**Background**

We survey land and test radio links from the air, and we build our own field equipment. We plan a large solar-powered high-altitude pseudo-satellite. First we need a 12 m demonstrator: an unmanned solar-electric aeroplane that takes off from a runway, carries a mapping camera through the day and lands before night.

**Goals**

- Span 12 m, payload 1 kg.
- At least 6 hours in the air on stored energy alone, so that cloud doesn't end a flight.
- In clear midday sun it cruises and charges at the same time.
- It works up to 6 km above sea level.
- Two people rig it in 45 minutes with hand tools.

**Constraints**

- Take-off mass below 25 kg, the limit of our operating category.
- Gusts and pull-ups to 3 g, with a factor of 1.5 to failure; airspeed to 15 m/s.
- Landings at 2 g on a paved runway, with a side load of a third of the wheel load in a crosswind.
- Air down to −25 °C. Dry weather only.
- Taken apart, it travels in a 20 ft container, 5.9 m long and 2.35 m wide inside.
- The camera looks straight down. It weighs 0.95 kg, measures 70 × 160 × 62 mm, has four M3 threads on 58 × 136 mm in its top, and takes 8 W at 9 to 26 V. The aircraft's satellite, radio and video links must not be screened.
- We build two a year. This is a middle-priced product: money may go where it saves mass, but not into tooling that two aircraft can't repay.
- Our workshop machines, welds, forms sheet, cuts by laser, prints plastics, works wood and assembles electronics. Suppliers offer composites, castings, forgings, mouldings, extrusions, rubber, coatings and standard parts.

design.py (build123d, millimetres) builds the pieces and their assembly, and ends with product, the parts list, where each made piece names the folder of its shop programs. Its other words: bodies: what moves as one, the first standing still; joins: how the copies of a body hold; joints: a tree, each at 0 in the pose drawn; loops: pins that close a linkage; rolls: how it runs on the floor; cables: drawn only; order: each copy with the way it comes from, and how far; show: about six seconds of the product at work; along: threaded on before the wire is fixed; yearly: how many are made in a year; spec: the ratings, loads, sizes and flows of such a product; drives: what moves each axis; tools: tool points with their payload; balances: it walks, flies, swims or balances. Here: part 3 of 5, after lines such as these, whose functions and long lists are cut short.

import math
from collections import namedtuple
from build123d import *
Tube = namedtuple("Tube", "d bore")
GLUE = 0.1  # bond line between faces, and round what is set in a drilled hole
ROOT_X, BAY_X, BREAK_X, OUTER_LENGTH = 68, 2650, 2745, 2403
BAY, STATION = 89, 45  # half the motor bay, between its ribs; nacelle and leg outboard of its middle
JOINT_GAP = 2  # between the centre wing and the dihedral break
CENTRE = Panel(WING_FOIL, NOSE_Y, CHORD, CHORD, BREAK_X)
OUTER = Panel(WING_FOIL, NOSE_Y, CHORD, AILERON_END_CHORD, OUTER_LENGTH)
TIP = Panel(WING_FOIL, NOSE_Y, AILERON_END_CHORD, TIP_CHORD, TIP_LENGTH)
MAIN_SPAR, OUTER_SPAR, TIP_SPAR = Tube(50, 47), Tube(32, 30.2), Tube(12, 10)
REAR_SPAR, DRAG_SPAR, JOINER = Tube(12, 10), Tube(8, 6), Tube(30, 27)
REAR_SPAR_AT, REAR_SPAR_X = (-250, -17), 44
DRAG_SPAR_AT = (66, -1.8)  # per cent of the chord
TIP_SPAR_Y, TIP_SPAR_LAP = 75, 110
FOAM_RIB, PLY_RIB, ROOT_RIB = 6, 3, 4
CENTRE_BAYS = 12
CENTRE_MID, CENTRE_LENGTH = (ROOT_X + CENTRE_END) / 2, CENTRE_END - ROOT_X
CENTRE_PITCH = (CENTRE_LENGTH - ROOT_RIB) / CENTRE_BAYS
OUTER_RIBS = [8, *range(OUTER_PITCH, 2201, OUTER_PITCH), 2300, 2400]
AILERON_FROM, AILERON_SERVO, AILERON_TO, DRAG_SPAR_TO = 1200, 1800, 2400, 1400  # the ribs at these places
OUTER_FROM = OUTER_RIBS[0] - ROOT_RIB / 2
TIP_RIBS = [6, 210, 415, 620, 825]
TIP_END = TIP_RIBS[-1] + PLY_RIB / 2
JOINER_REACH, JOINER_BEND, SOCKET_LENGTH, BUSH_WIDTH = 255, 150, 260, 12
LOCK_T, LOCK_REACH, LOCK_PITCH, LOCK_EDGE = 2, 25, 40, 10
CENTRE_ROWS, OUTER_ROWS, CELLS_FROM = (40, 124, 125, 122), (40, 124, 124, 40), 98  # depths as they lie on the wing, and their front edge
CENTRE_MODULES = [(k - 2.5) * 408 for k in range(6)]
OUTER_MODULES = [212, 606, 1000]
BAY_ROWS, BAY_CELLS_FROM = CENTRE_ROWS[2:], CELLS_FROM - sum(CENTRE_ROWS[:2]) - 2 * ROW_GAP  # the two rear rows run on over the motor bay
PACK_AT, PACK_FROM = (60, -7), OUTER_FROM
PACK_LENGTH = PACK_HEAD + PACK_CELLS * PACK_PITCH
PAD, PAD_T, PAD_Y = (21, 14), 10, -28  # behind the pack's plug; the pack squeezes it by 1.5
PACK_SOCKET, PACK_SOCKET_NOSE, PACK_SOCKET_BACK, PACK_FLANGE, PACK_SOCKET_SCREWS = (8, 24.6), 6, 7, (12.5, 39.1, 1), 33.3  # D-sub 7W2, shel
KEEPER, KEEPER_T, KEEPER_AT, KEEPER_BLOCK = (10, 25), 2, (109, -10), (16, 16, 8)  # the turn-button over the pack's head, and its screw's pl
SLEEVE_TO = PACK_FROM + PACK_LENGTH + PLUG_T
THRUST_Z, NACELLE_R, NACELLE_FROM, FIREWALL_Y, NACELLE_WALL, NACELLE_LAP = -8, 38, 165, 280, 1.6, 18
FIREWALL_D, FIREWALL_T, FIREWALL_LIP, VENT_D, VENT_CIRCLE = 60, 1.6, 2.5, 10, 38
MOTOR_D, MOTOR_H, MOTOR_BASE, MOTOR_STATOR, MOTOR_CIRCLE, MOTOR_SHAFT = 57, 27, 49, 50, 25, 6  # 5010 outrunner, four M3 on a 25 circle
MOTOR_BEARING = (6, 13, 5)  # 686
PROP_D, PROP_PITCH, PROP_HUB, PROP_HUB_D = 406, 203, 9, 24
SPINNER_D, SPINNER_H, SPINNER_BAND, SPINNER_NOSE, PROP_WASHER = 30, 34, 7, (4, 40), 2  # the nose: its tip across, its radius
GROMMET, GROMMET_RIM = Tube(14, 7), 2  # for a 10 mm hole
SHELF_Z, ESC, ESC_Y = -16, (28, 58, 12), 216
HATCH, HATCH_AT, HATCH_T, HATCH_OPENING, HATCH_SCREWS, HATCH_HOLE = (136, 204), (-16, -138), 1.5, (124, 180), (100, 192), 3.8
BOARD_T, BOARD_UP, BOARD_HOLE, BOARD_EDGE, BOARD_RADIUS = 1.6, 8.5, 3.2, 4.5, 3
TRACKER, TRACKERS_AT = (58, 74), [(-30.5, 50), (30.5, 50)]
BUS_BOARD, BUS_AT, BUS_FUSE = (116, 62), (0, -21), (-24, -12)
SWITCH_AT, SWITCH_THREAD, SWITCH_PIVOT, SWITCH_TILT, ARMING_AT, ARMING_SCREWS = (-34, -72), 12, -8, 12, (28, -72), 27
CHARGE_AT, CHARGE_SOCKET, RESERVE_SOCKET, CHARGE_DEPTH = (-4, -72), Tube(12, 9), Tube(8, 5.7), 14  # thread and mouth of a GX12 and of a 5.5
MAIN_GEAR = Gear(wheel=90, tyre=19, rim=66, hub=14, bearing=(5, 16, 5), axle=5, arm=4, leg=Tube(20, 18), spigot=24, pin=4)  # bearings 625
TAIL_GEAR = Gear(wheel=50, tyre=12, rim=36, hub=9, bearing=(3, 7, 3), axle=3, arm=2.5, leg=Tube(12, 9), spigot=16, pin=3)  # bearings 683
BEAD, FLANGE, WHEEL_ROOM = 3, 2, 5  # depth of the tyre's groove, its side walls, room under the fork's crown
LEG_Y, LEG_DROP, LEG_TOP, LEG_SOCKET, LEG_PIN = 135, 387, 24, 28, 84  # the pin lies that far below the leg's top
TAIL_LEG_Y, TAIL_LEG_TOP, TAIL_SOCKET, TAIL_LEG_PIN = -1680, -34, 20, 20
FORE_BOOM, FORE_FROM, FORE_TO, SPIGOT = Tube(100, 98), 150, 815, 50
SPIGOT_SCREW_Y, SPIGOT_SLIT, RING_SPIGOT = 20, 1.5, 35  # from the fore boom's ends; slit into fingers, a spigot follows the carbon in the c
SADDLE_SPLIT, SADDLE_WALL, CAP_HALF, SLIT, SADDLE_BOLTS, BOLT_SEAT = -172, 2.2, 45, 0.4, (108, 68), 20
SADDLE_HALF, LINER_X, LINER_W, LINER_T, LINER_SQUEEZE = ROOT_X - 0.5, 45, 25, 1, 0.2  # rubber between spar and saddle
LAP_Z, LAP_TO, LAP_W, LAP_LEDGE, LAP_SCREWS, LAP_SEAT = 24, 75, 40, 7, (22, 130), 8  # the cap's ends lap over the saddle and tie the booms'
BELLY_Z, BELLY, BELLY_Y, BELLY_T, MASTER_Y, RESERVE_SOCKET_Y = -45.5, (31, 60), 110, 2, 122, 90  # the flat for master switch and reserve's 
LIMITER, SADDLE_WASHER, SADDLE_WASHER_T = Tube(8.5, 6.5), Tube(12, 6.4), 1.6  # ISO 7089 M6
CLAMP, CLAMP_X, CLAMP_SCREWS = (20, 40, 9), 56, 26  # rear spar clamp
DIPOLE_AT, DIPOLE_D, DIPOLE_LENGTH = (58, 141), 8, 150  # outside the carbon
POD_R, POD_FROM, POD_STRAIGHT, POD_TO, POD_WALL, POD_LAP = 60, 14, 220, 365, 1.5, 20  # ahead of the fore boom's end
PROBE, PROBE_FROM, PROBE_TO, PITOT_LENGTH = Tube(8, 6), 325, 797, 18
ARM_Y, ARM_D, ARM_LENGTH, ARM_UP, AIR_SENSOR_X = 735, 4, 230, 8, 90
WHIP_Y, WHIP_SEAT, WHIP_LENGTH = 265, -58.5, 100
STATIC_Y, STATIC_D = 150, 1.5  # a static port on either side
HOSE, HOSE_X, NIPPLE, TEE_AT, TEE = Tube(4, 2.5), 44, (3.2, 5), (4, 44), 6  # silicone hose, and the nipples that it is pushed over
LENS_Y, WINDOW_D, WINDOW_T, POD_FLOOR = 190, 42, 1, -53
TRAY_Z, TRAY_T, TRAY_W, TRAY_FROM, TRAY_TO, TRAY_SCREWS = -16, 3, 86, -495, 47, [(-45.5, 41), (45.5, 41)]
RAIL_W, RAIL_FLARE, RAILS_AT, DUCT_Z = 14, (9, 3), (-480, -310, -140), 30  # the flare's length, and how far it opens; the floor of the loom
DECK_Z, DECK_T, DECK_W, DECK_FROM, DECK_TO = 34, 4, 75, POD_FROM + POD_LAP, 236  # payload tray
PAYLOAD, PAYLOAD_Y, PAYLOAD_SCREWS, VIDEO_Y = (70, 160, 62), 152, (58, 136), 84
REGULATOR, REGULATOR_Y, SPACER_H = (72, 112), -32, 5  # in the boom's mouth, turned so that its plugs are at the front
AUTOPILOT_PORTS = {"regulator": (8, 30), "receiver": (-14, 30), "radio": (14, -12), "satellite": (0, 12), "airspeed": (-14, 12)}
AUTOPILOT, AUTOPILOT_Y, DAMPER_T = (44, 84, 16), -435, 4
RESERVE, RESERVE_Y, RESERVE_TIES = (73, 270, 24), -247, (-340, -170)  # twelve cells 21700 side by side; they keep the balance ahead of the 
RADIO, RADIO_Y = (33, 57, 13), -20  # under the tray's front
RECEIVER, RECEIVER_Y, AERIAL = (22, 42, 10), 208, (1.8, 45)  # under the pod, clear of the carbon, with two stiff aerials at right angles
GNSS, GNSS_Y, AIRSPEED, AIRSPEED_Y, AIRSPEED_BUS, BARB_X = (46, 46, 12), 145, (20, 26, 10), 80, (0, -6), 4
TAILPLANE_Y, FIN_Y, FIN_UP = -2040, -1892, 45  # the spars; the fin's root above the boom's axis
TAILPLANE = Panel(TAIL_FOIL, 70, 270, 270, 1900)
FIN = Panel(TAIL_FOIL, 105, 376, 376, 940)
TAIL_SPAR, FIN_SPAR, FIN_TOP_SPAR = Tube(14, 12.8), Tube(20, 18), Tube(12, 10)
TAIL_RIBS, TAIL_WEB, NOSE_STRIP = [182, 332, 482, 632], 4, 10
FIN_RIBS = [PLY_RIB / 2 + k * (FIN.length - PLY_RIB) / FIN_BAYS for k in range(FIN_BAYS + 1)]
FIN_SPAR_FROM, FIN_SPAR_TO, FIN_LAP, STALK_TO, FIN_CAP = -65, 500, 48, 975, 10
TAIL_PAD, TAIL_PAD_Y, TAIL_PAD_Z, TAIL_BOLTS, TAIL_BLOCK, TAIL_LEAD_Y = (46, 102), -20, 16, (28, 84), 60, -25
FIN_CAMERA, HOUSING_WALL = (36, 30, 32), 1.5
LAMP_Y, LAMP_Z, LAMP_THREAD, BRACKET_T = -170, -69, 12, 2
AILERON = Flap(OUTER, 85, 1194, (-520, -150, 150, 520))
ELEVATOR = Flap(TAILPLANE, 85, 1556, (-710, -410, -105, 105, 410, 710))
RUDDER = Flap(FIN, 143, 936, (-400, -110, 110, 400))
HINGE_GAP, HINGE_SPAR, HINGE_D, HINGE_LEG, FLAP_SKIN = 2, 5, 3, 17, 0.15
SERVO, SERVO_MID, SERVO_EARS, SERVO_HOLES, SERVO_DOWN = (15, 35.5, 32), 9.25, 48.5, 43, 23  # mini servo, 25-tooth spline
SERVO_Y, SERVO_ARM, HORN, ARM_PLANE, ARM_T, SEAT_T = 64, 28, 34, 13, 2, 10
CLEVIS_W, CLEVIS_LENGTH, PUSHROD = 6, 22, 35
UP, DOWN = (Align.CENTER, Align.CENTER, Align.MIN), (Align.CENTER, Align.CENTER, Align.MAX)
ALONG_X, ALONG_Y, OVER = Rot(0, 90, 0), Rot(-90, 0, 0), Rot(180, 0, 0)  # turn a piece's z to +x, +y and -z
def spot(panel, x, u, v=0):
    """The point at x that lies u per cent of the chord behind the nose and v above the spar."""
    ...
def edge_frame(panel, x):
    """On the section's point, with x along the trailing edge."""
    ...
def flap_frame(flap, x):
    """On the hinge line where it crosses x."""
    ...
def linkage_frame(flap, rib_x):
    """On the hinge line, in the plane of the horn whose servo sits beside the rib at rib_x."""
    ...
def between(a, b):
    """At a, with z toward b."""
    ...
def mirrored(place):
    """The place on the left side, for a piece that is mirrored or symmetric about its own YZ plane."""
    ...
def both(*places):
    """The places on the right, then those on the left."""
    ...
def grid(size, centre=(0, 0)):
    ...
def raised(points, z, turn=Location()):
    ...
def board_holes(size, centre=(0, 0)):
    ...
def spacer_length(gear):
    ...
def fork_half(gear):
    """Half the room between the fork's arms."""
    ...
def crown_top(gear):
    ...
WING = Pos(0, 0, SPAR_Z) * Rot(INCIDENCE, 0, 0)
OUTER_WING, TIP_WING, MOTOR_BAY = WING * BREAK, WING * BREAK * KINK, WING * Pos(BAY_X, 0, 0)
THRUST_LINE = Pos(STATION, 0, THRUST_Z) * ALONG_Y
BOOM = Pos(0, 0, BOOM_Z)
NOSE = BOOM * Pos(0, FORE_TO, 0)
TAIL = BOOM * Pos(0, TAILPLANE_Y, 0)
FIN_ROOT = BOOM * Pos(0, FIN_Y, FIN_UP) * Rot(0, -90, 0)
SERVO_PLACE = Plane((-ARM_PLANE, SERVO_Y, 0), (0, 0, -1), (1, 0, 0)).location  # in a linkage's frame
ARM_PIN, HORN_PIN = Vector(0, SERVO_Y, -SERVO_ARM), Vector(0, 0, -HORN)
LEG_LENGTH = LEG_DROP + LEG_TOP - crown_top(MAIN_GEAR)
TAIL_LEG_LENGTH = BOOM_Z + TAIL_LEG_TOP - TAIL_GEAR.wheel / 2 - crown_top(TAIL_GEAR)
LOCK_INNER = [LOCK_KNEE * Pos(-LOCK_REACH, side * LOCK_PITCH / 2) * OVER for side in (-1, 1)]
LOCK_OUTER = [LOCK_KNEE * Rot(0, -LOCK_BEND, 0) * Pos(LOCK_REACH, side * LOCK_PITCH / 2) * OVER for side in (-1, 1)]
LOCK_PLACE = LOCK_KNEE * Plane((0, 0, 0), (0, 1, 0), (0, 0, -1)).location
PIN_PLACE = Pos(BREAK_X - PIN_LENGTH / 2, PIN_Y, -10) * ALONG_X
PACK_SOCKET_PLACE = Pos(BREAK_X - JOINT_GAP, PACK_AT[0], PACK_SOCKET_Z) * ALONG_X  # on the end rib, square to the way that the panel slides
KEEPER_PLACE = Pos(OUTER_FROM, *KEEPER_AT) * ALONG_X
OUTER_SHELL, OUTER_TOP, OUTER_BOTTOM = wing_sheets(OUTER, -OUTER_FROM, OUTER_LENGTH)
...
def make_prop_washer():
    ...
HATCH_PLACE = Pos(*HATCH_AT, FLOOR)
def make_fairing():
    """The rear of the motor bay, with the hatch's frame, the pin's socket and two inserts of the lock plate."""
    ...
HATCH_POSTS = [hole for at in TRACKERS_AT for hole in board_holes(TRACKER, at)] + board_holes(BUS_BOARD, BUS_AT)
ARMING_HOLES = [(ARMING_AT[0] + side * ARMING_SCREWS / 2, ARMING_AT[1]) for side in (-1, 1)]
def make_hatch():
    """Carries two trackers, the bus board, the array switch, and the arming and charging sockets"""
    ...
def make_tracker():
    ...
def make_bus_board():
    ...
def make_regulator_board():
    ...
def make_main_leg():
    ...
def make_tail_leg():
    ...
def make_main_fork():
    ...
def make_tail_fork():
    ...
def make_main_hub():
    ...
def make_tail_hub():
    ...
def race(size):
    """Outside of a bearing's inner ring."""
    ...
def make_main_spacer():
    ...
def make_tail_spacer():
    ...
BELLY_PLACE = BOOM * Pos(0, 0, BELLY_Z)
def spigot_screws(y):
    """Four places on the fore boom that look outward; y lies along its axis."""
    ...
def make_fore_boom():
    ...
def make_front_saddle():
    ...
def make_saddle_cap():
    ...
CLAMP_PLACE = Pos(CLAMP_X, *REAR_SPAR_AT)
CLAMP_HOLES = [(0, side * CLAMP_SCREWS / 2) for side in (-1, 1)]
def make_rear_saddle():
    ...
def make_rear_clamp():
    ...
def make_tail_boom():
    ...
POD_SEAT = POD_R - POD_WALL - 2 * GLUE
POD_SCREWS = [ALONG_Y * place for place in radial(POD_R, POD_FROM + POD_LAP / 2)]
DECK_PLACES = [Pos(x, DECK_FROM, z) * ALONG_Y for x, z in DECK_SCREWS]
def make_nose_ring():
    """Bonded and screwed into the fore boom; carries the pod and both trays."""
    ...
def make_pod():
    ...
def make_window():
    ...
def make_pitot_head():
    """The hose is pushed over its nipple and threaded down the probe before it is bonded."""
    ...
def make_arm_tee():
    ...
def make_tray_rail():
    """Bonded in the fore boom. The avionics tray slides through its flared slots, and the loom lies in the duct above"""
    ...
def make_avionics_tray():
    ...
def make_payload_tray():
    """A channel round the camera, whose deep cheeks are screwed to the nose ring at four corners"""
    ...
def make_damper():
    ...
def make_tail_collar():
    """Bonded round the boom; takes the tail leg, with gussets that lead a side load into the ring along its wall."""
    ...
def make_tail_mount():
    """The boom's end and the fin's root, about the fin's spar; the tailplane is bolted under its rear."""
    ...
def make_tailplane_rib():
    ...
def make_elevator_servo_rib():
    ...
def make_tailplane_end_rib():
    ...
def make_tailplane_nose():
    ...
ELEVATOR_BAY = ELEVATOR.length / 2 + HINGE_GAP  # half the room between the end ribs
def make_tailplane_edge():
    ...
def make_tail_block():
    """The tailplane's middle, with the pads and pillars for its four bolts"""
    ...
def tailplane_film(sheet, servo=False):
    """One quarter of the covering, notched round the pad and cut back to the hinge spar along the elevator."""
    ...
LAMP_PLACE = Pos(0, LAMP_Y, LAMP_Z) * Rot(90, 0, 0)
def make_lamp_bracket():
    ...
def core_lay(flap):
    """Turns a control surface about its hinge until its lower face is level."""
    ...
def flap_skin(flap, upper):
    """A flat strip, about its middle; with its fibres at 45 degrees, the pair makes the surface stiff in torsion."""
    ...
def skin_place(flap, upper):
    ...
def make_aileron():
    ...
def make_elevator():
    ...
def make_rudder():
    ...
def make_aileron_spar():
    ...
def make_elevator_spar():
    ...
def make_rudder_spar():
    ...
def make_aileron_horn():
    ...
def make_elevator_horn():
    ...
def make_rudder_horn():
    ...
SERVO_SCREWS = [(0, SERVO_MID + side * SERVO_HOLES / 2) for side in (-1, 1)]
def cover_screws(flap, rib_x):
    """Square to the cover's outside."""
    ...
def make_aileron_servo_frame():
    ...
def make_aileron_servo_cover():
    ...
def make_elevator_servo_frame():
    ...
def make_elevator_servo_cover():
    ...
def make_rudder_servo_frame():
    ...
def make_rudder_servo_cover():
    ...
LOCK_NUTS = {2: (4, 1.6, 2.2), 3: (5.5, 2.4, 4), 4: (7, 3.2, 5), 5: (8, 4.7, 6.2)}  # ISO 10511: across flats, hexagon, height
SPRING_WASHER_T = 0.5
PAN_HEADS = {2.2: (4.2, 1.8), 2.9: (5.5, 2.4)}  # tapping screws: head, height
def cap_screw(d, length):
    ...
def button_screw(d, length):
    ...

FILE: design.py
def tapping_screw(d, length):
    head, top = PAN_HEADS[d]
    with BuildPart() as part:
        add(spun([(0, -length), (0.1 * d, -length), (d / 2, 0.8 * d - length), (d / 2, 0), (head / 2, 0), (head / 2, 0.55 * top), (0.33 * head, top), (0, top)]))
        with Locations((0, 0, top), Pos(0, 0, top) * Rot(0, 0, 90)):
            Box(0.55 * head, 0.12 * head, top, mode=Mode.SUBTRACT)
    return part.part


def nut(d, flats, hexagon, height=0):
    with BuildPart() as part:
        with BuildSketch():
            RegularPolygon(flats / 2, 6, major_radius=False)
        extrude(amount=hexagon)
        if height:
            Cylinder(0.47 * flats, height, align=UP)
        Hole(d / 2, 3 * d)
    return part.part


def lock_nut(d):
    return nut(d, *LOCK_NUTS[d])

def insert(d, length):
    with BuildPart() as part:
        Cylinder((d + 1) / 2, length, align=DOWN)
        Hole(d / 2, length)
    return part.part


def spring_washer():
    """DIN 137 M3, pressed flat."""
    return tube(Tube(7, 3.2), SPRING_WASHER_T)


def rod(d, length, align=UP):
    with BuildPart() as part:
        Cylinder(d / 2, length, align=align)
        chamfer(part.edges().filter_by(GeomType.CIRCLE), 0.1 * d)
    return part.part


def inner_ring(size):
    return tube(Tube(race(size), size[0]), size[2])


def outer_ring(size):
    with BuildPart() as part:
        add(tube(Tube(size[1], race(size) + 0.4), size[2]))
        chamfer(part.edges().filter_by(GeomType.CIRCLE).group_by(SortBy.RADIUS)[-1], 0.2)
    return part.part


def make_grommet():
    bore, groove, rim, back = GROMMET.bore / 2, VENT_D / 2, GROMMET.d / 2, -FIREWALL_T - GROMMET_RIM
    return spun([(bore, GROMMET_RIM), (bore, back), (rim, back), (rim, -FIREWALL_T), (groove, -FIREWALL_T), (groove, 0), (rim, 0), (rim, GROMMET_RIM)])


def cable_tie(w, h):
    """Closed round a bundle w by h."""
    with BuildPart() as tie:
        with BuildSketch(Plane.XZ):
            RectangleRounded(w + 2.2, h + 2.2, 1.2)
            with Locations((0, h / 2 + 2)):
                Rectangle(5, 3)
            Rectangle(w + 0.1, h + 0.1, mode=Mode.SUBTRACT)
        extrude(amount=1.8, both=True)
    return tie.part


# Bought units

def make_motor_base():
    with BuildPart() as base:
        with BuildSketch():
            Circle(MOTOR_BASE / 2)
            with PolarLocations(MOTOR_BASE / 2, 4, 45):
                Circle(12.7, mode=Mode.SUBTRACT)
        extrude(amount=5)
        Cylinder(10, MOTOR_H - 3, align=UP)  # bearing tube
        Hole(MOTOR_BEARING[1] / 2 - 0.6, MOTOR_H)
        with Locations((0, 0, 0), (0, 0, MOTOR_H - 3 - MOTOR_BEARING[2])):
            Cylinder(MOTOR_BEARING[1] / 2, MOTOR_BEARING[2], align=UP, mode=Mode.SUBTRACT)
        with Locations(*MOTOR_SCREWS):
            Hole(1.5, 5)
    return base.part


def make_motor_windings():
    with BuildPart() as stator:
        with Locations((0, 0, MOTOR_H / 2 + 1)):
            Cylinder(MOTOR_STATOR / 2, 10)
            Cylinder(MOTOR_STATOR / 2 - 1.5, MOTOR_H - 9)
            with PolarLocations(21, 12):
                Box(15, 2, MOTOR_H, mode=Mode.SUBTRACT)
        Hole(10, MOTOR_H)
    return stator.part


def make_motor_bell():
    """With the M6 propeller adapter that its maker bolts on, drawn in one"""
    r, gap, shaft, end = MOTOR_D / 2, MOTOR_STATOR / 2 + 0.3, MOTOR_SHAFT / 2, MOTOR_H + PROP_HUB + PROP_WASHER + 10
    with BuildPart() as bell:
        add(spun([(0, -1), (4, -1), (4, 0), (shaft, 0), (shaft, MOTOR_H - 3), (4, MOTOR_H - 3), (4, MOTOR_H - 2.5), (gap, MOTOR_H - 2.5), (gap, 5.5), (r, 5.5), (r, MOTOR_H - 2), (r - 1, MOTOR_H - 1),
                  (PROP_HUB_D / 2, MOTOR_H - 1), (PROP_HUB_D / 2, MOTOR_H), (shaft, MOTOR_H), (shaft, end - 0.6), (shaft - 0.6, end), (0, end)]))
        with BuildSketch(Plane.XY.offset(MOTOR_H)):
            with PolarLocations(19, 6):
                RectangleRounded(10, 12, 2.5)
        extrude(amount=-3, mode=Mode.SUBTRACT)
    return bell.part


def make_propeller():
    stations = [(8, 13, 7), (25, 21, 6), (50, 33, 5), (85, 38, 4), (125, 34, 3), (165, 25, 2), (190, 16, 1.4), (PROP_D / 2, 6, 0.8)]  # radius, chord, thickness
    with BuildPart() as propeller:
        for r, width, t in stations:
            with BuildSketch(Plane.YZ.offset(r)):
                with Locations((0, PROP_HUB / 2 + 0.5)):
                    Ellipse(width / 2, t / 2, rotation=min(math.degrees(math.atan(PROP_PITCH / (2 * math.pi * r))), r * 0.6))
        blade = loft()
        add(blade.rotate(Axis.Z, 180))
        Cylinder(PROP_HUB_D / 2, PROP_HUB, align=UP)
        Hole(MOTOR_SHAFT / 2 + 0.02, 2 * PROP_HUB)
    return propeller.part


def tyre(gear):
    seat, rim, side, groove = gear.rim / 2 - BEAD, gear.rim / 2, gear.tyre / 2, gear.hub / 2 - FLANGE
    shoulder = gear.wheel / 2 - side * 0.9
    return spun([(seat, -groove), (rim, -groove), (rim, 0.5 - side), (shoulder, -side), (gear.wheel / 2, 0, -side * 1.02), (shoulder, side, -side * 1.02), (rim, side - 0.5), (rim, groove), (seat, groove)])


def make_servo_case():
    top = SERVO[2] - SERVO_DOWN
    with BuildPart() as case:
        with Locations((0, SERVO_MID, -SERVO_DOWN)):
            add(flat(SERVO[:2], SERVO[2], 1))
        with BuildSketch():
            with Locations((0, SERVO_MID)):
                RectangleRounded(SERVO[0], SERVO_EARS, 2)
            with Locations(*SERVO_SCREWS):
                Circle(1.25, mode=Mode.SUBTRACT)
        extrude(amount=2)
        Cylinder(6, top + 1, align=UP)
        with Locations((0, 0, top + 1)):
            Hole(3, 4)
    return case.part


def make_servo_output():
    """The splined shaft with its arm and screw."""
    with BuildPart() as output:
        with Locations((0, 0, SERVO[2] - SERVO_DOWN - 3)):
            Cylinder(2.95, 9.5, align=UP)
        with Locations((0, 0, ARM_PLANE - 2.5)):
            Cylinder(4.5, 2.5 + ARM_T / 2, align=UP)
        with BuildSketch(Plane.XY.offset(ARM_PLANE - ARM_T / 2)):
            Polygon((-4, 0), (-3, -SERVO_ARM), (3, -SERVO_ARM), (4, 0), align=None)
            with Locations((0, -SERVO_ARM)):
                Circle(3)
                Circle(1.025, mode=Mode.SUBTRACT)
        extrude(amount=ARM_T)
    return output.part


def make_clevis():
    with BuildPart() as clevis:
        with BuildSketch():
            Circle(CLEVIS_W / 2)
            Rectangle(CLEVIS_W, 13, align=(Align.CENTER, Align.MIN))
        extrude(amount=CLEVIS_W / 2, both=True)
        with Locations(Pos(0, CLEVIS_LENGTH) * ALONG_Y):
            Cylinder(CLEVIS_W / 2 - 0.2, 10, align=DOWN)
            Hole(1.5, 9)
        Box(2 * CLEVIS_W, 20, ARM_T + 0.3, mode=Mode.SUBTRACT)
        Hole(1.025, CLEVIS_W)
    return clevis.part


def make_hinge_fork():
    with BuildPart() as part:
        with Locations(ALONG_X):
            Cylinder(1.7, 3.6)
        with Locations(Pos(0, 0.8) * ALONG_Y):
            Cylinder(HINGE_D / 2, HINGE_GAP + HINGE_SPAR + 3, align=UP)
        Box(1.5, 3.8, 4, mode=Mode.SUBTRACT)
        with Locations(ALONG_X):
            Cylinder(0.6, 3.6)
    return part.part


def make_hinge_tongue():
    with BuildPart() as part:
        with Locations(Pos(0, -1.9) * ALONG_Y):
            Cylinder(HINGE_D / 2, HINGE_LEG - 2, align=DOWN)
        Box(1.3, 2.5, 2.4, align=(Align.CENTER, Align.MAX, Align.CENTER))
        with Locations(ALONG_X):
            Cylinder(1.7, 1.3)
            Hole(0.64, 2)
    return part.part


SOCKET_DEPTH = 3


def port(size, end=-1, x=0):
    """The floor of a socket in a unit's rear (-1) or front (1) face."""
    return Vector(x, end * (size[1] / 2 - SOCKET_DEPTH), size[2] / 2)


def electronics(size, rear=(0,), front=(), top=()):
    """A cased unit on z = 0, with its keyed sockets."""
    with BuildPart() as unit:
        add(flat(size[:2], size[2], 2))
        chamfer(unit.edges().group_by(Axis.Z)[-1], 0.8)
        with Locations(*[(x, end * size[1] / 2, size[2] / 2) for end, row in ((-1, rear), (1, front)) for x in row], *[(x, y, size[2]) for x, y in top]):
            Box(9, 2 * SOCKET_DEPTH, 2 * SOCKET_DEPTH, mode=Mode.SUBTRACT)
    return unit.part


def make_payload():
    with BuildPart() as camera:
        with Locations((0, 0, -PAYLOAD[2])):
            add(electronics(PAYLOAD))
        with Locations((0, LENS_Y - PAYLOAD_Y, -PAYLOAD[2])):
            Cylinder(18, 20, align=DOWN)
        with Locations((0, VIDEO_Y - PAYLOAD_Y, -PAYLOAD[2])):
            Hole(3.2, SOCKET_DEPTH)  # the aerial's socket
        with Locations(*grid(PAYLOAD_SCREWS)):
            Hole(1.5, 7)
    return camera.part


def make_receiver():
    with BuildPart() as receiver:
        add(electronics(RECEIVER))
        with Locations(*both(Pos(5, RECEIVER[1] / 2 - 2, RECEIVER[2] / 2) * Rot(-20, 0, 0) * Rot(0, 0, -45) * ALONG_Y)):
            Cylinder(AERIAL[0] / 2, AERIAL[1], align=UP)
    return receiver.part


def make_airspeed_sensor():
    """Its two nipples, for total and static pressure, point aft; the air sensor's lead goes on through its second socket."""
    with BuildPart() as sensor:
        add(electronics(AIRSPEED, (), (0,), [AIRSPEED_BUS]))
        with Locations(*both(Pos(BARB_X, -AIRSPEED[1] / 2, TEE / 2) * ALONG_Y * OVER)):
            add(tube(Tube(NIPPLE[0], STATIC_D), NIPPLE[1]))
    return sensor.part


def make_hose_tee():
    ways = [ALONG_X, ALONG_X * OVER, ALONG_Y]
    with BuildPart() as tee:
        Box(TEE, TEE, TEE)
        with Locations(*ways):
            Cylinder(NIPPLE[0] / 2, TEE / 2 + NIPPLE[1], align=UP)
            Cylinder(STATIC_D / 2, TEE / 2 + NIPPLE[1], align=UP, mode=Mode.SUBTRACT)
    return tee.part


def charging_socket(size):
    """Its flange bears on z = 0 from below, and its thread runs up through the panel."""
    r, flange = size.d / 2, size.d / 2 + 1.5
    return spun([(0, 7), (size.bore / 2, 7), (size.bore / 2, -2), (flange - 0.5, -2), (flange, -1.5), (flange, 0), (r, 0), (r, CHARGE_DEPTH), (0, CHARGE_DEPTH)])


def make_fin_camera():
    with BuildPart() as camera:
        with BuildSketch(Plane.XZ):
            RectangleRounded(FIN_CAMERA[0], FIN_CAMERA[2], 4)
        extrude(amount=FIN_CAMERA[1] / 2, both=True)
        with Locations(ALONG_Y):
            Cylinder(8, FIN_CAMERA[1] / 2 + 10, align=UP)
    return camera.part


def make_air_sensor():
    with BuildPart() as sensor:
        with Locations((0, 0, -10)):
            add(rod(16, 44))
        with Locations(ALONG_X):
            Hole((ARM_D + GLUE) / 2, 10)
    return sensor.part


def make_whip():
    return spun([(0, -10), (3, -10), (3, 0), (6.5, 0), (6.5, 25), (5, 30), (4, WHIP_LENGTH - 3), (0, WHIP_LENGTH, -4.2)])


def make_lamp():
    return spun([(0, -14), (LAMP_THREAD / 2, -14), (LAMP_THREAD / 2, 0), (13, 0), (13, 8), (0, 20, -13.1)])


SWITCH_TABS = grid((20, 10))


def make_switch_case():
    with BuildPart() as case:
        add(flat((30, 20), 20, 2))
        Cylinder(SWITCH_THREAD / 2, 12, align=DOWN)
        with Locations((0, 0, SWITCH_PIVOT + 4.5)):
            Cylinder(4.35, 12, align=DOWN, mode=Mode.SUBTRACT)
        with Locations(*[(x, y, 20) for x, y in SWITCH_TABS]):
            Box(0.8, 5, 6, align=UP)
    return case.part


def make_switch_lever():
    with BuildPart() as lever:
        Sphere(4.3)
        add(spun([(0, -18), (2.4, -15.6, -2.4), (1.8, -3), (0, -3)]))
    return lever.part


def make_arming_socket():
    with BuildPart() as socket:
        add(flat((19, 11.4), 14, 1))
        with Locations((0, 0, -2)):
            add(flat((ARMING_SCREWS + 7, 16), 2, 3, [(side * ARMING_SCREWS / 2, 0) for side in (-1, 1)], 3.2))
            add(flat((15.6, 8.2), 9, 1), mode=Mode.SUBTRACT)
    return socket.part


def make_arming_plug():
    with BuildPart() as plug:
        with Locations((0, 0, -14)):
            add(flat((15.6, 8.2), 21, 1))
        with BuildSketch(Plane.XZ):
            with Locations((0, -15)):
                Circle(7)
                Circle(3.5, mode=Mode.SUBTRACT)  # the bridge, as a loop to pull by
        extrude(amount=2, both=True)
    return plug.part


# Where the pieces lie

CENTRE_TIP = BREAK_X - JOINT_GAP
CENTRE_RIBS = [ROOT_X + ROOT_RIB / 2 + k * CENTRE_PITCH for k in range(CENTRE_BAYS + 1)]
SOCKET_FROM = CENTRE_TIP - ROOT_RIB - SOCKET_LENGTH
OUTER_TO = OUTER_RIBS[-1] + PLY_RIB / 2
DRAG_ENDS = [spot(OUTER, x, *DRAG_SPAR_AT) for x in (OUTER_FROM, DRAG_SPAR_TO + FOAM_RIB / 2)]
HALF_WING, NACELLE, DRAG_LINE = WING * Pos(CENTRE_MID, 0), MOTOR_BAY * THRUST_LINE, OUTER_WING * between(*DRAG_ENDS)
MOTOR = NACELLE * Pos(0, 0, FIREWALL_Y)
PACK = OUTER_WING * Pos(PACK_FROM, *PACK_AT) * ALONG_X
CONTROLLER = MOTOR_BAY * Pos(STATION, ESC_Y, THRUST_Z + SHELF_Z)
HATCHES = both(MOTOR_BAY * HATCH_PLACE)
MAIN_AXLE, TAIL_AXLE = MOTOR_BAY * Pos(STATION, LEG_Y, -LEG_DROP), Pos(0, TAIL_LEG_Y, TAIL_GEAR.wheel / 2)
TRAY, DECK = NOSE * Pos(0, 0, TRAY_Z + TRAY_T), NOSE * Pos(0, 0, DECK_Z + DECK_T)
REGULATOR_HOLES, REGULATOR_PLACE = board_holes(REGULATOR, (0, REGULATOR_Y)), TRAY * Pos(0, REGULATOR_Y, SPACER_H) * Rot(0, 0, 180)
RADIO_PLACE, RADIO_AERIAL_X = TRAY * Pos(0, RADIO_Y, -TRAY_T) * Rot(0, 180, 0), 8
MASTER, RESERVE_INLET = BELLY_PLACE * Pos(0, MASTER_Y), BELLY_PLACE * Pos(0, RESERVE_SOCKET_Y)
FORE_PLACE = BOOM * Pos(0, FORE_FROM) * ALONG_Y
FORE_SCREWS = spigot_screws(SPIGOT_SCREW_Y) + spigot_screws(FORE_TO - FORE_FROM - SPIGOT_SCREW_Y)
KEEPER_SEAT = OUTER_WING * KEEPER_PLACE
FIN_TOP = BOOM * Pos(0, FIN_Y, FIN_UP + STALK_TO)
TAIL_HOLES = sorted(grid(TAIL_BOLTS, (0, TAIL_PAD_Y)), key=lambda hole: hole[1])  # the rear two carry the lamp
TAILPLANE_RIBS = [*TAIL_RIBS[1:], *[-x for x in TAIL_RIBS]]
TAILPLANE_ENDS = (ELEVATOR_BAY + PLY_RIB / 2, (TAILPLANE.length - PLY_RIB) / 2)
WASHER_T = 0.8  # ISO 7089 M4
AILERON_HINGE, ELEVATOR_HINGE, RUDDER_HINGE = OUTER_WING * flap_frame(AILERON, (AILERON_FROM + AILERON_TO) / 2), TAIL * flap_frame(ELEVATOR, 0), FIN_ROOT * flap_frame(RUDDER, FIN.length / 2)
AILERON_LINK, ELEVATOR_LINK, RUDDER_LINK = OUTER_WING * linkage_frame(AILERON, AILERON_SERVO), TAIL * linkage_frame(ELEVATOR, TAIL_RIBS[0]), FIN_ROOT * linkage_frame(RUDDER, FIN_RIBS[1])
CLEVISES = [Plane(a, (b - a).cross(Vector(1, 0, 0)), (1, 0, 0)).location for a, b in ((ARM_PIN, HORN_PIN), (HORN_PIN, ARM_PIN))]
COVER_PLACES = [cover_screws(*servo) for servo in ((AILERON, AILERON_SERVO), (ELEVATOR, TAIL_RIBS[0]), (RUDDER, FIN_RIBS[1]))]
PAYLOAD_HOLES = grid(PAYLOAD_SCREWS, (0, PAYLOAD_Y))
PUSHROD_PLACE = between((ARM_PIN + HORN_PIN) / 2, ARM_PIN) * Pos(0, 0, PUSHROD / 2)
HINGES = both(*[AILERON_HINGE * Pos(x, 0) for x in AILERON.hinges]) + [ELEVATOR_HINGE * Pos(x, 0) for x in ELEVATOR.hinges] + [RUDDER_HINGE * Pos(x, 0) for x in RUDDER.hinges]


def on(frame, places):
    return [frame * (place if isinstance(place, Location) else Pos(*place)) for place in places]


def pair(frame, places):
    return both(*on(frame, places))


def hatched(places):
    """Both hatches are fitted out alike."""
    return [place for hatch in HATCHES for place in on(hatch, places)]


def linked(*places):
    """In the linkages of right aileron, left aileron, elevator and rudder."""
    return pair(AILERON_LINK, places) + on(ELEVATOR_LINK, places) + on(RUDDER_LINK, places)


def aileron_skins(upper):
    """The left one is the same strip, turned over."""
    place = AILERON_HINGE * skin_place(AILERON, upper)
    return [place, mirrored(place) * Rot(0, 180, 0)]


def cross_bolt(z, width):
    """Places of a bolt along x and of its nut."""
    return Pos(width / 2, 0, z) * ALONG_X, Pos(-width / 2, 0, z) * ALONG_X * OVER


def gear_bolts(gear, length, pin, socket):
    """Axle, fork and leg bolt, each with its nut."""
    return cross_bolt(0, 2 * (fork_half(gear) + gear.arm)), cross_bolt(crown_top(gear) + gear.spigot / 2, gear.leg.d), cross_bolt(crown_top(gear) + length - pin, socket)


def bearing_places(gear):
    return [ALONG_X * Pos(0, 0, z) for z in (-gear.hub / 2, gear.hub / 2 - gear.bearing[2])]


def spacer_places(gear):
    return [ALONG_X * Pos(0, 0, z) for z in (-fork_half(gear), -spacer_length(gear) / 2, gear.hub / 2)]


MAIN_BOLTS, TAIL_LEG_BOLTS = gear_bolts(MAIN_GEAR, LEG_LENGTH, LEG_PIN, LEG_SOCKET), gear_bolts(TAIL_GEAR, TAIL_LEG_LENGTH, TAIL_LEG_PIN, TAIL_SOCKET)
MOTOR_BEARINGS = [(0, 0, 0), (0, 0, MOTOR_H - 3 - MOTOR_BEARING[2])]
TUBES = {  # roll-wrapped carbon: section and length
    "Main spar": (MAIN_SPAR, 2 * CENTRE_TIP), "Rear spar": (REAR_SPAR, CENTRE_TIP - REAR_SPAR_X), "Socket": (OUTER_SPAR, SOCKET_LENGTH),
    "Outer spar": (OUTER_SPAR, OUTER_TO - OUTER_FROM), "Drag spar": (DRAG_SPAR, round((DRAG_ENDS[1] - DRAG_ENDS[0]).length)), "Tip spar": (TIP_SPAR, TIP_END + TIP_SPAR_LAP),
    "Probe": (PROBE, PROBE_TO - PROBE_FROM), "Tailplane spar": (TAIL_SPAR, TAILPLANE.length),
    "Fin spar": (FIN_SPAR, FIN_SPAR_TO - FIN_SPAR_FROM), "Fin top spar": (FIN_TOP_SPAR, STALK_TO - FIN_SPAR_TO + FIN_LAP)}
SKINS = {"Aileron lower skin": (AILERON, False), "Aileron upper skin": (AILERON, True), "Elevator skin": (ELEVATOR, False), "Rudder skin": (RUDDER, False)}


def carbon(name):
    return tube(*TUBES[name])


def copies(piece, places):
    return [place * piece for place in places]


if __name__ == "__main__":
    fairing, lock_block, tip_cap, aileron, outer_edge, tip_edge = make_fairing(), make_lock_block(), make_tip_cap(), make_aileron(), make_outer_edge(), make_tip_edge()
    pylon, tape, servo_frame_part, servo_cover_part = make_pylon(), make_joint_tape(), make_aileron_servo_frame(), make_aileron_servo_cover()
    outer_skin = [outer_sheet(sheet) for sheet in (OUTER_SHELL, OUTER_TOP, OUTER_BOTTOM)]
    tip_skin = [tip_sheet(sheet) for sheet in (TIP_SHELL, TIP_TOP, TIP_BOTTOM)]
    modules = [solar_module(OUTER, x, OUTER_ROWS) for x in OUTER_MODULES]
    outer_ribs = [copies(make_outer_rib(k), pair(OUTER_WING, [(x, 0)])) for k, x in enumerate(OUTER_RIBS)]
    tip_ribs = [copies(make_tip_rib(k), pair(TIP_WING, [(x, 0)])) for k, x in enumerate(TIP_RIBS)]
    insert3, insert4, button3, skins = insert(3, 5), insert(4, 8), button_screw(3, 6), {name: flap_skin(*face) for name, face in SKINS.items()}
    assembly = Compound(children=[
        WING * Pos(-CENTRE_TIP, 0) * ALONG_X * carbon("Main spar"),  # Main spar-1
        *copies(carbon("Rear spar"), both(WING * Pos(REAR_SPAR_X, *REAR_SPAR_AT) * ALONG_X)),  # Rear spar
        *copies(make_root_rib(), both(WING * Pos(CENTRE_RIBS[0], 0))),  # Root rib
        *copies(make_strong_rib(), both(WING * Pos(CENTRE_RIBS[-1], 0))),  # Strong rib
        *copies(make_centre_rib(), pair(WING, [(x, 0) for x in CENTRE_RIBS[1:-1]])),  # Centre rib
        *copies(make_end_rib(), both(WING * Pos(CENTRE_TIP - ROOT_RIB / 2, 0))),  # End rib
        *copies(carbon("Socket"), both(WING * Pos(SOCKET_FROM, 0) * ALONG_X)),  # Socket
        *copies(make_socket_bush(), pair(WING * Pos(SOCKET_FROM, 0) * ALONG_X, [(0, 0, 0), (0, 0, SOCKET_LENGTH - BUSH_WIDTH)])),  # Socket bush
        *copies(make_battery_pad(), both(WING * Pos(CENTRE_TIP, *PACK_AT) * ALONG_X * Pos(0, PAD_Y))),  # Battery pad
        *copies(make_pack_socket(), both(WING * PACK_SOCKET_PLACE)),  # Pack socket
        *copies(button_screw(3, 10), pair(WING * PACK_SOCKET_PLACE, raised(PACK_SOCKET_HOLES, PACK_FLANGE[2]))),  # Pack socket screw
        *copies(lock_nut(3), pair(WING * PACK_SOCKET_PLACE, raised(PACK_SOCKET_HOLES, -ROOT_RIB, OVER))),  # Pack socket nut
        *copies(make_centre_edge(), both(WING * edge_frame(CENTRE, CENTRE_MID))),  # Centre edge
        *copies(make_centre_shell(), pair(HALF_WING, [(side * CENTRE_LENGTH / 4, 0) for side in (-1, 1)])),  # Centre shell
        *copies(make_centre_top(), both(HALF_WING)),  # Centre top film
        *copies(make_centre_bottom(), both(HALF_WING)),  # Centre bottom film
        *copies(solar_module(CENTRE, 0, CENTRE_ROWS), pair(HALF_WING, [(x, 0) for x in CENTRE_MODULES])),  # Centre module

        MOTOR_BAY * pylon,  # Right pylon-1
        mirrored(MOTOR_BAY) * left(pylon),  # Left pylon-1
        *copies(insert3, pair(NACELLE, [place * Pos(0, 0, NACELLE_SEAT - NACELLE_R) for place in NACELLE_SCREWS])),  # Pylon insert
        MOTOR_BAY * fairing,  # Right fairing-1
        mirrored(MOTOR_BAY) * left(fairing),  # Left fairing-1
        *copies(solar_module(CENTRE, 0, BAY_ROWS, (0,), BAY_CELLS_FROM), both(MOTOR_BAY)),  # Bay module
        *copies(insert4, pair(WING, LOCK_INNER)),  # Fairing insert
        *copies(insert3, hatched(raised(grid(HATCH_SCREWS), 0, OVER))),  # Hatch insert
        *copies(make_hatch(), HATCHES),  # Hatch
        *copies(button3, hatched(raised(grid(HATCH_SCREWS), -HATCH_T, OVER))),  # Hatch screw
        *copies(make_tracker(), hatched(raised(TRACKERS_AT, BOARD_UP))),  # Tracker
        *copies(make_bus_board(), hatched(raised([BUS_AT], BOARD_UP))),  # Bus board
        *copies(tapping_screw(2.9, 9.5), hatched(raised(HATCH_POSTS, BOARD_UP + BOARD_T))),  # Board screw
        *copies(make_switch_case(), hatched([SWITCH_AT])),  # Array switch
        *copies(make_switch_lever(), hatched(raised([SWITCH_AT], SWITCH_PIVOT, Rot(0, -SWITCH_TILT, 0)))),  # Switch lever
        *copies(nut(SWITCH_THREAD, 18, 6), hatched(raised([SWITCH_AT], -HATCH_T, OVER))),  # Switch nut
        *copies(make_arming_socket(), hatched(raised([ARMING_AT], -HATCH_T))),  # Arming socket
        *copies(make_arming_plug(), hatched(raised([ARMING_AT], -HATCH_T))),  # Arming plug
        *copies(tapping_screw(2.9, 9.5), hatched(raised(ARMING_HOLES, -HATCH_T - 2, OVER))),  # Socket screw
        *copies(charging_socket(CHARGE_SOCKET), hatched(raised([CHARGE_AT], -HATCH_T))),  # Charging socket
        *copies(nut(CHARGE_SOCKET.d, 18, 6), hatched([CHARGE_AT])),  # Charging nut
        *copies(electronics(ESC, (-6, 6), (0,)), both(CONTROLLER)),  # Speed controller
        *copies(cable_tie(ESC[0], ESC[2] + 2), both(CONTROLLER * Pos(0, 0, ESC[2] / 2 - 1))),  # Controller tie
        *copies(make_nacelle(), both(NACELLE)),  # Nacelle
        *copies(button3, pair(NACELLE, NACELLE_SCREWS)),  # Nacelle screw
        *copies(make_firewall(), both(MOTOR * Pos(0, 0, -FIREWALL_T))),  # Firewall
        *copies(make_grommet(), pair(MOTOR, [LEAD_VENT])),  # Grommet
        *copies(spring_washer(), pair(MOTOR * Pos(0, 0, -FIREWALL_T), [place * OVER for place in MOTOR_SCREWS])),  # Motor washer
        *copies(cap_screw(3, 6), pair(MOTOR * Pos(0, 0, -FIREWALL_T - SPRING_WASHER_T), [place * OVER for place in MOTOR_SCREWS])),  # Motor screw
        *copies(make_motor_base(), both(MOTOR)),  # Motor base
        *copies(make_motor_windings(), both(MOTOR)),  # Motor windings
        *copies(outer_ring(MOTOR_BEARING), pair(MOTOR, MOTOR_BEARINGS)),  # Motor bearing outer
        *copies(inner_ring(MOTOR_BEARING), pair(MOTOR, MOTOR_BEARINGS)),  # Motor bearing inner
        *copies(make_motor_bell(), both(MOTOR)),  # Motor bell
        *copies(make_propeller(), both(MOTOR * Pos(0, 0, MOTOR_H))),  # Propeller
        *copies(make_prop_washer(), both(MOTOR * Pos(0, 0, MOTOR_H + PROP_HUB))),  # Propeller washer
        *copies(make_spinner(), both(MOTOR * Pos(0, 0, MOTOR_H + PROP_HUB + PROP_WASHER))),  # Spinner

        *copies(make_main_leg(), both(MAIN_AXLE * Pos(0, 0, crown_top(MAIN_GEAR)))),  # Main leg
        *copies(make_main_fork(), both(MAIN_AXLE)),  # Main fork
        *copies(make_main_hub(), both(MAIN_AXLE * ALONG_X)),  # Main hub
        *copies(tyre(MAIN_GEAR), both(MAIN_AXLE * ALONG_X)),  # Main tyre
        *copies(outer_ring(MAIN_GEAR.bearing), pair(MAIN_AXLE, bearing_places(MAIN_GEAR))),  # Main bearing outer

        *copies(inner_ring(MAIN_GEAR.bearing), pair(MAIN_AXLE, bearing_places(MAIN_GEAR))),  # Main bearing inner
        *copies(make_main_spacer(), pair(MAIN_AXLE, spacer_places(MAIN_GEAR))),  # Main spacer
        *copies(cap_screw(5, 40), both(MAIN_AXLE * MAIN_BOLTS[0][0])),  # Main axle
        *copies(lock_nut(5), both(MAIN_AXLE * MAIN_BOLTS[0][1])),  # Main axle nut
        *copies(cap_screw(4, 30), both(MAIN_AXLE * MAIN_BOLTS[1][0])),  # Main fork bolt
        *copies(lock_nut(4), both(MAIN_AXLE * MAIN_BOLTS[1][1])),  # Main fork nut
        *copies(cap_screw(4, 35), both(MAIN_AXLE * MAIN_BOLTS[2][0])),  # Main leg bolt
        *copies(lock_nut(4), both(MAIN_AXLE * MAIN_BOLTS[2][1])),  # Main leg nut

        *copies(carbon("Outer spar"), both(OUTER_WING * Pos(OUTER_FROM, 0) * ALONG_X)),  # Outer spar
        *copies(make_joiner(), [WING * Rot(0, 0, turn) * Pos(BREAK_X, 0) for turn in (0, 180)]),  # Joiner
        *copies(make_joiner_nose(), both(WING * Pos(BREAK_X - JOINER_REACH, 0) * ALONG_X)),  # Joiner nose
        *copies(carbon("Drag spar"), both(DRAG_LINE)),  # Drag spar
        *outer_ribs[0],  # Outer rib 1
        *outer_ribs[1],  # Outer rib 2
        *outer_ribs[2],  # Outer rib 3
        *outer_ribs[3],  # Outer rib 4
        *outer_ribs[4],  # Outer rib 5
        *outer_ribs[5],  # Outer rib 6
        *outer_ribs[6],  # Outer rib 7
        *outer_ribs[7],  # Outer rib 8
        *outer_ribs[8],  # Outer rib 9
        *outer_ribs[9],  # Outer rib 10
        *outer_ribs[10],  # Outer rib 11
        *outer_ribs[11],  # Outer rib 12
        *outer_ribs[12],  # Outer rib 13
        *outer_ribs[13],  # Outer rib 14
        *copies(make_battery_sleeve(), both(OUTER_WING * Pos((OUTER_FROM + SLEEVE_TO) / 2, *PACK_AT))),  # Battery sleeve
        *copies(make_sleeve_plug(), both(PACK * Pos(0, 0, PACK_LENGTH))),  # Sleeve plug
        *copies(make_battery(), [PACK, mirrored(PACK) * Rot(0, 0, 180)]),  # Battery
        *copies(make_keeper_block(), both(KEEPER_SEAT * Pos(0, 0, ROOT_RIB))),  # Keeper block
        *copies(insert3, both(KEEPER_SEAT * Pos(0, 0, ROOT_RIB) * OVER)),  # Keeper insert
        *copies(make_keeper(), both(KEEPER_SEAT * Pos(0, 0, -KEEPER_T))),  # Keeper
        *copies(spring_washer(), both(KEEPER_SEAT * Pos(0, 0, -KEEPER_T) * OVER)),  # Keeper washer
        *copies(button_screw(3, 12), both(KEEPER_SEAT * Pos(0, 0, -KEEPER_T - SPRING_WASHER_T) * OVER)),  # Keeper screw
        OUTER_WING * lock_block,  # Right lock block-1
        mirrored(OUTER_WING) * left(lock_block),  # Left lock block-1
        *copies(insert4, pair(WING, LOCK_OUTER)),  # Block insert
        *copies(make_torsion_pin(), both(WING * PIN_PLACE)),  # Torsion pin
        WING * Pos(BREAK_X, 0) * tape,  # Right joint tape-1
        WING * Pos(-BREAK_X, 0) * left(tape),  # Left joint tape-1
        *copies(make_lock_plate(), both(WING * LOCK_PLACE)),  # Lock plate
        *copies(button_screw(4, 10), pair(WING, [place * Pos(0, 0, LOCK_T) for place in LOCK_INNER + LOCK_OUTER])),  # Lock screw
        OUTER_WING * edge_frame(OUTER, sum(OUTER_EDGE) / 2) * outer_edge,  # Right outer edge-1
        mirrored(OUTER_WING * edge_frame(OUTER, sum(OUTER_EDGE) / 2)) * left(outer_edge),  # Left outer edge-1
        OUTER_WING * outer_skin[0],  # Right outer shell-1
        OUTER_WING * outer_skin[1],  # Right outer top film-1
        OUTER_WING * outer_skin[2],  # Right outer bottom film-1
        mirrored(OUTER_WING) * left(outer_skin[0]),  # Left outer shell-1
        mirrored(OUTER_WING) * left(outer_skin[1]),  # Left outer top film-1
        mirrored(OUTER_WING) * left(outer_skin[2]),  # Left outer bottom film-1
        OUTER_WING * modules[0],  # Right module 1-1
        OUTER_WING * modules[1],  # Right module 2-1
        OUTER_WING * modules[2],  # Right module 3-1
        mirrored(OUTER_WING) * left(modules[0]),  # Left module 1-1
        mirrored(OUTER_WING) * left(modules[1]),  # Left module 2-1
        mirrored(OUTER_WING) * left(modules[2]),  # Left module 3-1
        *copies(carbon("Tip spar"), both(TIP_WING * Pos(-TIP_SPAR_LAP, TIP_SPAR_Y) * ALONG_X)),  # Tip spar
        *tip_ribs[0],  # Tip rib 1
        *tip_ribs[1],  # Tip rib 2
        *tip_ribs[2],  # Tip rib 3
        *tip_ribs[3],  # Tip rib 4
        *tip_ribs[4],  # Tip rib 5
        TIP_WING * edge_frame(TIP, sum(TIP_EDGE) / 2) * tip_edge,  # Right tip edge-1
        mirrored(TIP_WING * edge_frame(TIP, sum(TIP_EDGE) / 2)) * left(tip_edge),  # Left tip edge-1
        TIP_WING * tip_skin[0],  # Right tip shell-1
        TIP_WING * tip_skin[1],  # Right tip top film-1
        TIP_WING * tip_skin[2],  # Right tip bottom film-1
        TIP_WING * tip_cap,  # Right tip cap-1
        mirrored(TIP_WING) * left(tip_skin[0]),  # Left tip shell-1
        mirrored(TIP_WING) * left(tip_skin[1]),  # Left tip top film-1
        mirrored(TIP_WING) * left(tip_skin[2]),  # Left tip bottom film-1
        mirrored(TIP_WING) * left(tip_cap),  # Left tip cap-1

        AILERON_HINGE * aileron,  # Right aileron-1
        mirrored(AILERON_HINGE) * left(aileron),  # Left aileron-1
        ELEVATOR_HINGE * core_lay(ELEVATOR).inverse() * make_elevator(),  # Elevator-1
        RUDDER_HINGE * core_lay(RUDDER).inverse() * make_rudder(),  # Rudder-1
        *copies(skins["Aileron lower skin"], aileron_skins(False)),  # Aileron lower skin
        *copies(skins["Aileron upper skin"], aileron_skins(True)),  # Aileron upper skin
        *copies(skins["Elevator skin"], on(ELEVATOR_HINGE, [skin_place(ELEVATOR, upper) for upper in (False, True)])),  # Elevator skin
        *copies(skins["Rudder skin"], on(RUDDER_HINGE, [skin_place(RUDDER, upper) for upper in (False, True)])),  # Rudder skin
        *copies(make_aileron_spar(), both(AILERON_HINGE)),  # Aileron spar
        ELEVATOR_HINGE * make_elevator_spar(),  # Elevator spar-1
        RUDDER_HINGE * make_rudder_spar(),  # Rudder spar-1
        *copies(make_hinge_fork(), HINGES),  # Hinge fork
        *copies(make_hinge_tongue(), HINGES),  # Hinge tongue
        *copies(make_aileron_horn(), both(AILERON_LINK)),  # Aileron horn
        ELEVATOR_LINK * make_elevator_horn(),  # Elevator horn-1
        RUDDER_LINK * make_rudder_horn(),  # Rudder horn-1
        AILERON_LINK * servo_frame_part,  # Right servo frame-1
        mirrored(AILERON_LINK) * left(servo_frame_part),  # Left servo frame-1
        ELEVATOR_LINK * make_elevator_servo_frame(),  # Elevator servo frame-1
        RUDDER_LINK * make_rudder_servo_frame(),  # Rudder servo frame-1
        AILERON_LINK * servo_cover_part,  # Right servo cover-1
        mirrored(AILERON_LINK) * left(servo_cover_part),  # Left servo cover-1
        ELEVATOR_LINK * make_elevator_servo_cover(),  # Elevator servo cover-1
        RUDDER_LINK * make_rudder_servo_cover(),  # Rudder servo cover-1
        *copies(tapping_screw(2.2, 6.5), pair(AILERON_LINK, COVER_PLACES[0]) + on(ELEVATOR_LINK, COVER_PLACES[1]) + on(RUDDER_LINK, COVER_PLACES[2])),  # Cover screw
        *copies(make_servo_case(), linked(SERVO_PLACE)),  # Servo
        *copies(make_servo_output(), linked(SERVO_PLACE * Rot(0, 0, 90))),  # Servo arm
        *copies(tapping_screw(2.2, 9.5), linked(*on(SERVO_PLACE, raised(SERVO_SCREWS, 2)))),  # Servo screw
        *copies(rod(3, PUSHROD, DOWN), linked(PUSHROD_PLACE)),  # Pushrod
        *copies(nut(3, 5.5, 2.4), linked(*[place * Pos(0, CLEVIS_LENGTH) * ALONG_Y for place in CLEVISES])),  # Jam nut
        *copies(make_clevis(), linked(*CLEVISES)),  # Clevis
        *copies(cap_screw(2, 10), linked(*[place * Pos(0, 0, CLEVIS_W / 2) for place in CLEVISES])),  # Clevis pin
        *copies(lock_nut(2), linked(*[place * Pos(0, 0, -CLEVIS_W / 2) * OVER for place in CLEVISES])),  # Clevis nut

        WING * make_front_saddle(),  # Front saddle-1
        *copies(tube(Tube(MAIN_SPAR.d + 2 * LINER_T, MAIN_SPAR.d), LINER_W), both(WING * Pos(LINER_X - LINER_W / 2, 0) * ALONG_X)),  # Saddle liner
        WING * make_saddle_cap(),  # Saddle cap-1
        *copies(insert(6, 10), on(WING, grid(SADDLE_BOLTS))),  # Saddle insert
        *copies(tube(LIMITER, BOLT_SEAT), on(WING, grid(SADDLE_BOLTS))),  # Saddle sleeve
        *copies(tube(SADDLE_WASHER, SADDLE_WASHER_T), on(WING, raised(grid(SADDLE_BOLTS), BOLT_SEAT))),  # Saddle washer
        *copies(cap_screw(6, 30), on(WING, raised(grid(SADDLE_BOLTS), BOLT_SEAT + SADDLE_WASHER_T))),  # Saddle bolt
        *copies(insert4, on(WING, raised(grid(LAP_SCREWS), LAP_Z))),  # Lap insert
        *copies(cap_screw(4, 16), on(WING, raised(grid(LAP_SCREWS), LAP_Z + LAP_SEAT))),  # Lap screw
        MASTER * make_switch_case(),  # Master switch-1
        MASTER * Pos(0, 0, SWITCH_PIVOT) * Rot(0, -SWITCH_TILT, 0) * make_switch_lever(),  # Master lever-1
        MASTER * Pos(0, 0, -BELLY_T) * OVER * nut(SWITCH_THREAD, 18, 6),  # Master nut-1
        RESERVE_INLET * Pos(0, 0, -BELLY_T) * charging_socket(RESERVE_SOCKET),  # Reserve socket-1
        RESERVE_INLET * nut(RESERVE_SOCKET.d, 13, 4),  # Reserve nut-1
        WING * make_rear_saddle(),  # Rear saddle-1
        *copies(make_rear_clamp(), both(WING * CLAMP_PLACE)),  # Rear clamp
        *copies(insert4, pair(WING * CLAMP_PLACE, raised(CLAMP_HOLES, -SLIT))),  # Clamp insert
        *copies(cap_screw(4, 16), pair(WING * CLAMP_PLACE, raised(CLAMP_HOLES, SLIT + CLAMP[2]))),  # Clamp screw
        BOOM * Pos(*DIPOLE_AT, -DIPOLE_LENGTH / 2) * rod(DIPOLE_D, DIPOLE_LENGTH),  # Dipole-1
        BOOM * ALONG_Y * make_tail_boom(),  # Tail boom-1
        FORE_PLACE * make_fore_boom(),  # Fore boom-1
        *copies(tapping_screw(2.9, 9.5), on(FORE_PLACE, FORE_SCREWS)),  # Boom screw
        *copies(make_tray_rail(), on(NOSE, [(0, y) for y in RAILS_AT])),  # Tray rail
        NOSE * make_nose_ring(),  # Nose ring-1
        *copies(insert3, on(NOSE, [place * Pos(0, 0, POD_SEAT - POD_R) for place in POD_SCREWS])),  # Pod insert
        *copies(insert3, on(NOSE, raised(TRAY_SCREWS, TRAY_Z) + DECK_PLACES)),  # Tray insert
        TRAY * Pos(0, 0, -TRAY_T) * make_avionics_tray(),  # Avionics tray-1
        *copies(spring_washer(), on(TRAY, TRAY_SCREWS)),  # Tray washer
        *copies(button_screw(3, 8), on(TRAY, raised(TRAY_SCREWS, SPRING_WASHER_T))),  # Tray screw
        *copies(tube(Tube(6, 3.2), SPACER_H), on(TRAY, REGULATOR_HOLES)),  # Board spacer
        REGULATOR_PLACE * make_regulator_board(),  # Regulator board-1
        *copies(button_screw(3, 16), on(TRAY, raised(REGULATOR_HOLES, SPACER_H + BOARD_T))),  # Regulator screw
        *copies(lock_nut(3), on(TRAY, raised(REGULATOR_HOLES, -TRAY_T, OVER))),  # Regulator nut
        TRAY * Pos(0, AUTOPILOT_Y) * make_damper(),  # Damper-1
        TRAY * Pos(0, AUTOPILOT_Y, DAMPER_T) * electronics(AUTOPILOT, (), top=AUTOPILOT_PORTS.values()),  # Autopilot-1
        RADIO_PLACE * electronics(RADIO, front=(RADIO_AERIAL_X,)),  # Telemetry radio-1
        TRAY * Pos(0, RESERVE_Y) * electronics(RESERVE, (), (0,)),  # Reserve battery-1
        *copies(cable_tie(RESERVE[0], RESERVE[2] + TRAY_T), on(TRAY, [(0, y, (RESERVE[2] - TRAY_T) / 2) for y in RESERVE_TIES])),  # Reserve tie
        NOSE * make_payload_tray(),  # Payload tray-1
        *copies(spring_washer(), on(NOSE, [place * Pos(0, 0, DECK_T) for place in DECK_PLACES])),  # Deck washer
        *copies(button_screw(3, 10), on(NOSE, [place * Pos(0, 0, DECK_T + SPRING_WASHER_T) for place in DECK_PLACES])),  # Deck screw
        DECK * Pos(0, PAYLOAD_Y, -DECK_T) * make_payload(),  # Payload-1
        *copies(spring_washer(), on(DECK, PAYLOAD_HOLES)),  # Payload washer
        *copies(button_screw(3, 10), on(DECK, raised(PAYLOAD_HOLES, SPRING_WASHER_T))),  # Payload screw
        DECK * Pos(0, GNSS_Y) * electronics(GNSS),  # Satellite receiver-1
        DECK * Pos(0, RECEIVER_Y) * make_receiver(),  # Pilot receiver-1
        DECK * Pos(0, AIRSPEED_Y) * make_airspeed_sensor(),  # Airspeed sensor-1
        DECK * Pos(*TEE_AT, TEE / 2) * make_hose_tee(),  # Hose tee-1
        NOSE * make_pod(),  # Pod-1
        *copies(button3, on(NOSE, POD_SCREWS)),  # Pod screw
        NOSE * Pos(0, LENS_Y, -POD_R) * make_window(),  # Window-1
        NOSE * Pos(0, WHIP_Y, WHIP_SEAT) * OVER * make_whip(),  # Whip-1
        NOSE * Pos(0, WHIP_Y, POD_FLOOR) * nut(6, 10, 3),  # Whip nut-1
        NOSE * Pos(0, PROBE_FROM) * ALONG_Y * carbon("Probe"),  # Probe-1
        NOSE * Pos(0, PROBE_TO) * ALONG_Y * make_pitot_head(),  # Pitot head-1
        NOSE * Pos(0, ARM_Y) * make_arm_tee(),  # Arm tee-1
        NOSE * Pos(-ARM_LENGTH / 2, ARM_Y, ARM_UP) * ALONG_X * rod(ARM_D, ARM_LENGTH),  # Cross arm-1
        NOSE * Pos(AIR_SENSOR_X, ARM_Y, ARM_UP) * make_air_sensor(),  # Air sensor-1

        BOOM * Pos(0, TAIL_LEG_Y) * make_tail_collar(),  # Tail collar-1
        TAIL_AXLE * Pos(0, 0, crown_top(TAIL_GEAR)) * make_tail_leg(),  # Tail leg-1
        TAIL_AXLE * make_tail_fork(),  # Tail fork-1
        TAIL_AXLE * ALONG_X * make_tail_hub(),  # Tail hub-1
        TAIL_AXLE * ALONG_X * tyre(TAIL_GEAR),  # Tail tyre-1
        *copies(outer_ring(TAIL_GEAR.bearing), on(TAIL_AXLE, bearing_places(TAIL_GEAR))),  # Tail bearing outer
        *copies(inner_ring(TAIL_GEAR.bearing), on(TAIL_AXLE, bearing_places(TAIL_GEAR))),  # Tail bearing inner
        *copies(make_tail_spacer(), on(TAIL_AXLE, spacer_places(TAIL_GEAR))),  # Tail spacer
        TAIL_AXLE * TAIL_LEG_BOLTS[0][0] * cap_screw(3, 25),  # Tail axle-1
        TAIL_AXLE * TAIL_LEG_BOLTS[0][1] * lock_nut(3),  # Tail axle nut-1
        TAIL_AXLE * TAIL_LEG_BOLTS[1][0] * cap_screw(3, 20),  # Tail fork bolt-1
        TAIL_AXLE * TAIL_LEG_BOLTS[1][1] * lock_nut(3),  # Tail fork nut-1
        TAIL_AXLE * TAIL_LEG_BOLTS[2][0] * cap_screw(3, 25),  # Tail leg bolt-1
        TAIL_AXLE * TAIL_LEG_BOLTS[2][1] * lock_nut(3),  # Tail leg nut-1

        BOOM * Pos(0, FIN_Y) * make_tail_mount(),  # Tail mount-1
        *copies(insert4, on(TAIL, raised(TAIL_HOLES, TAIL_PAD_Z, OVER))),  # Tail insert
        *copies(cap_screw(4, 40), on(TAIL, raised(TAIL_HOLES[:2], -TAIL_PAD_Z - BRACKET_T, OVER) + raised(TAIL_HOLES[2:], -TAIL_PAD_Z - WASHER_T, OVER))),  # Tail bolt
        *copies(tube(Tube(9, 4.3), WASHER_T), on(TAIL, raised(TAIL_HOLES[2:], -TAIL_PAD_Z, OVER))),  # Tail washer
        TAIL * make_lamp_bracket(),  # Lamp bracket-1
        TAIL * LAMP_PLACE * make_lamp(),  # Lamp-1
        TAIL * LAMP_PLACE * Pos(0, 0, -BRACKET_T) * OVER * nut(LAMP_THREAD, 18, 6),  # Lamp nut-1
        TAIL * Pos(-TAILPLANE.length / 2, 0) * ALONG_X * carbon("Tailplane spar"),  # Tailplane spar-1
        TAIL * make_tail_block(),  # Tail block-1
        *copies(make_tailplane_rib(), on(TAIL, [(x, 0) for x in TAILPLANE_RIBS])),  # Tailplane rib
        TAIL * Pos(TAIL_RIBS[0], 0) * make_elevator_servo_rib(),  # Elevator servo rib-1
        *copies(make_tailplane_end_rib(), pair(TAIL, [(x, 0) for x in TAILPLANE_ENDS])),  # Tailplane end rib
        TAIL * make_tailplane_nose(),  # Tailplane nose-1
        *copies(make_tailplane_edge(), both(TAIL * edge_frame(TAILPLANE, sum(TAILPLANE_ENDS) / 2))),  # Tailplane edge
        TAIL * tailplane_film(TAILPLANE_TOP),  # Right tailplane top film-1
        TAIL * tailplane_film(TAILPLANE_BOTTOM, servo=True),  # Right tailplane bottom film-1
        TAIL * left(tailplane_film(TAILPLANE_TOP)),  # Left tailplane top film-1
        TAIL * left(tailplane_film(TAILPLANE_BOTTOM)),  # Left tailplane bottom film-1
        FIN_ROOT * Pos(FIN_SPAR_FROM, 0) * ALONG_X * carbon("Fin spar"),  # Fin spar-1
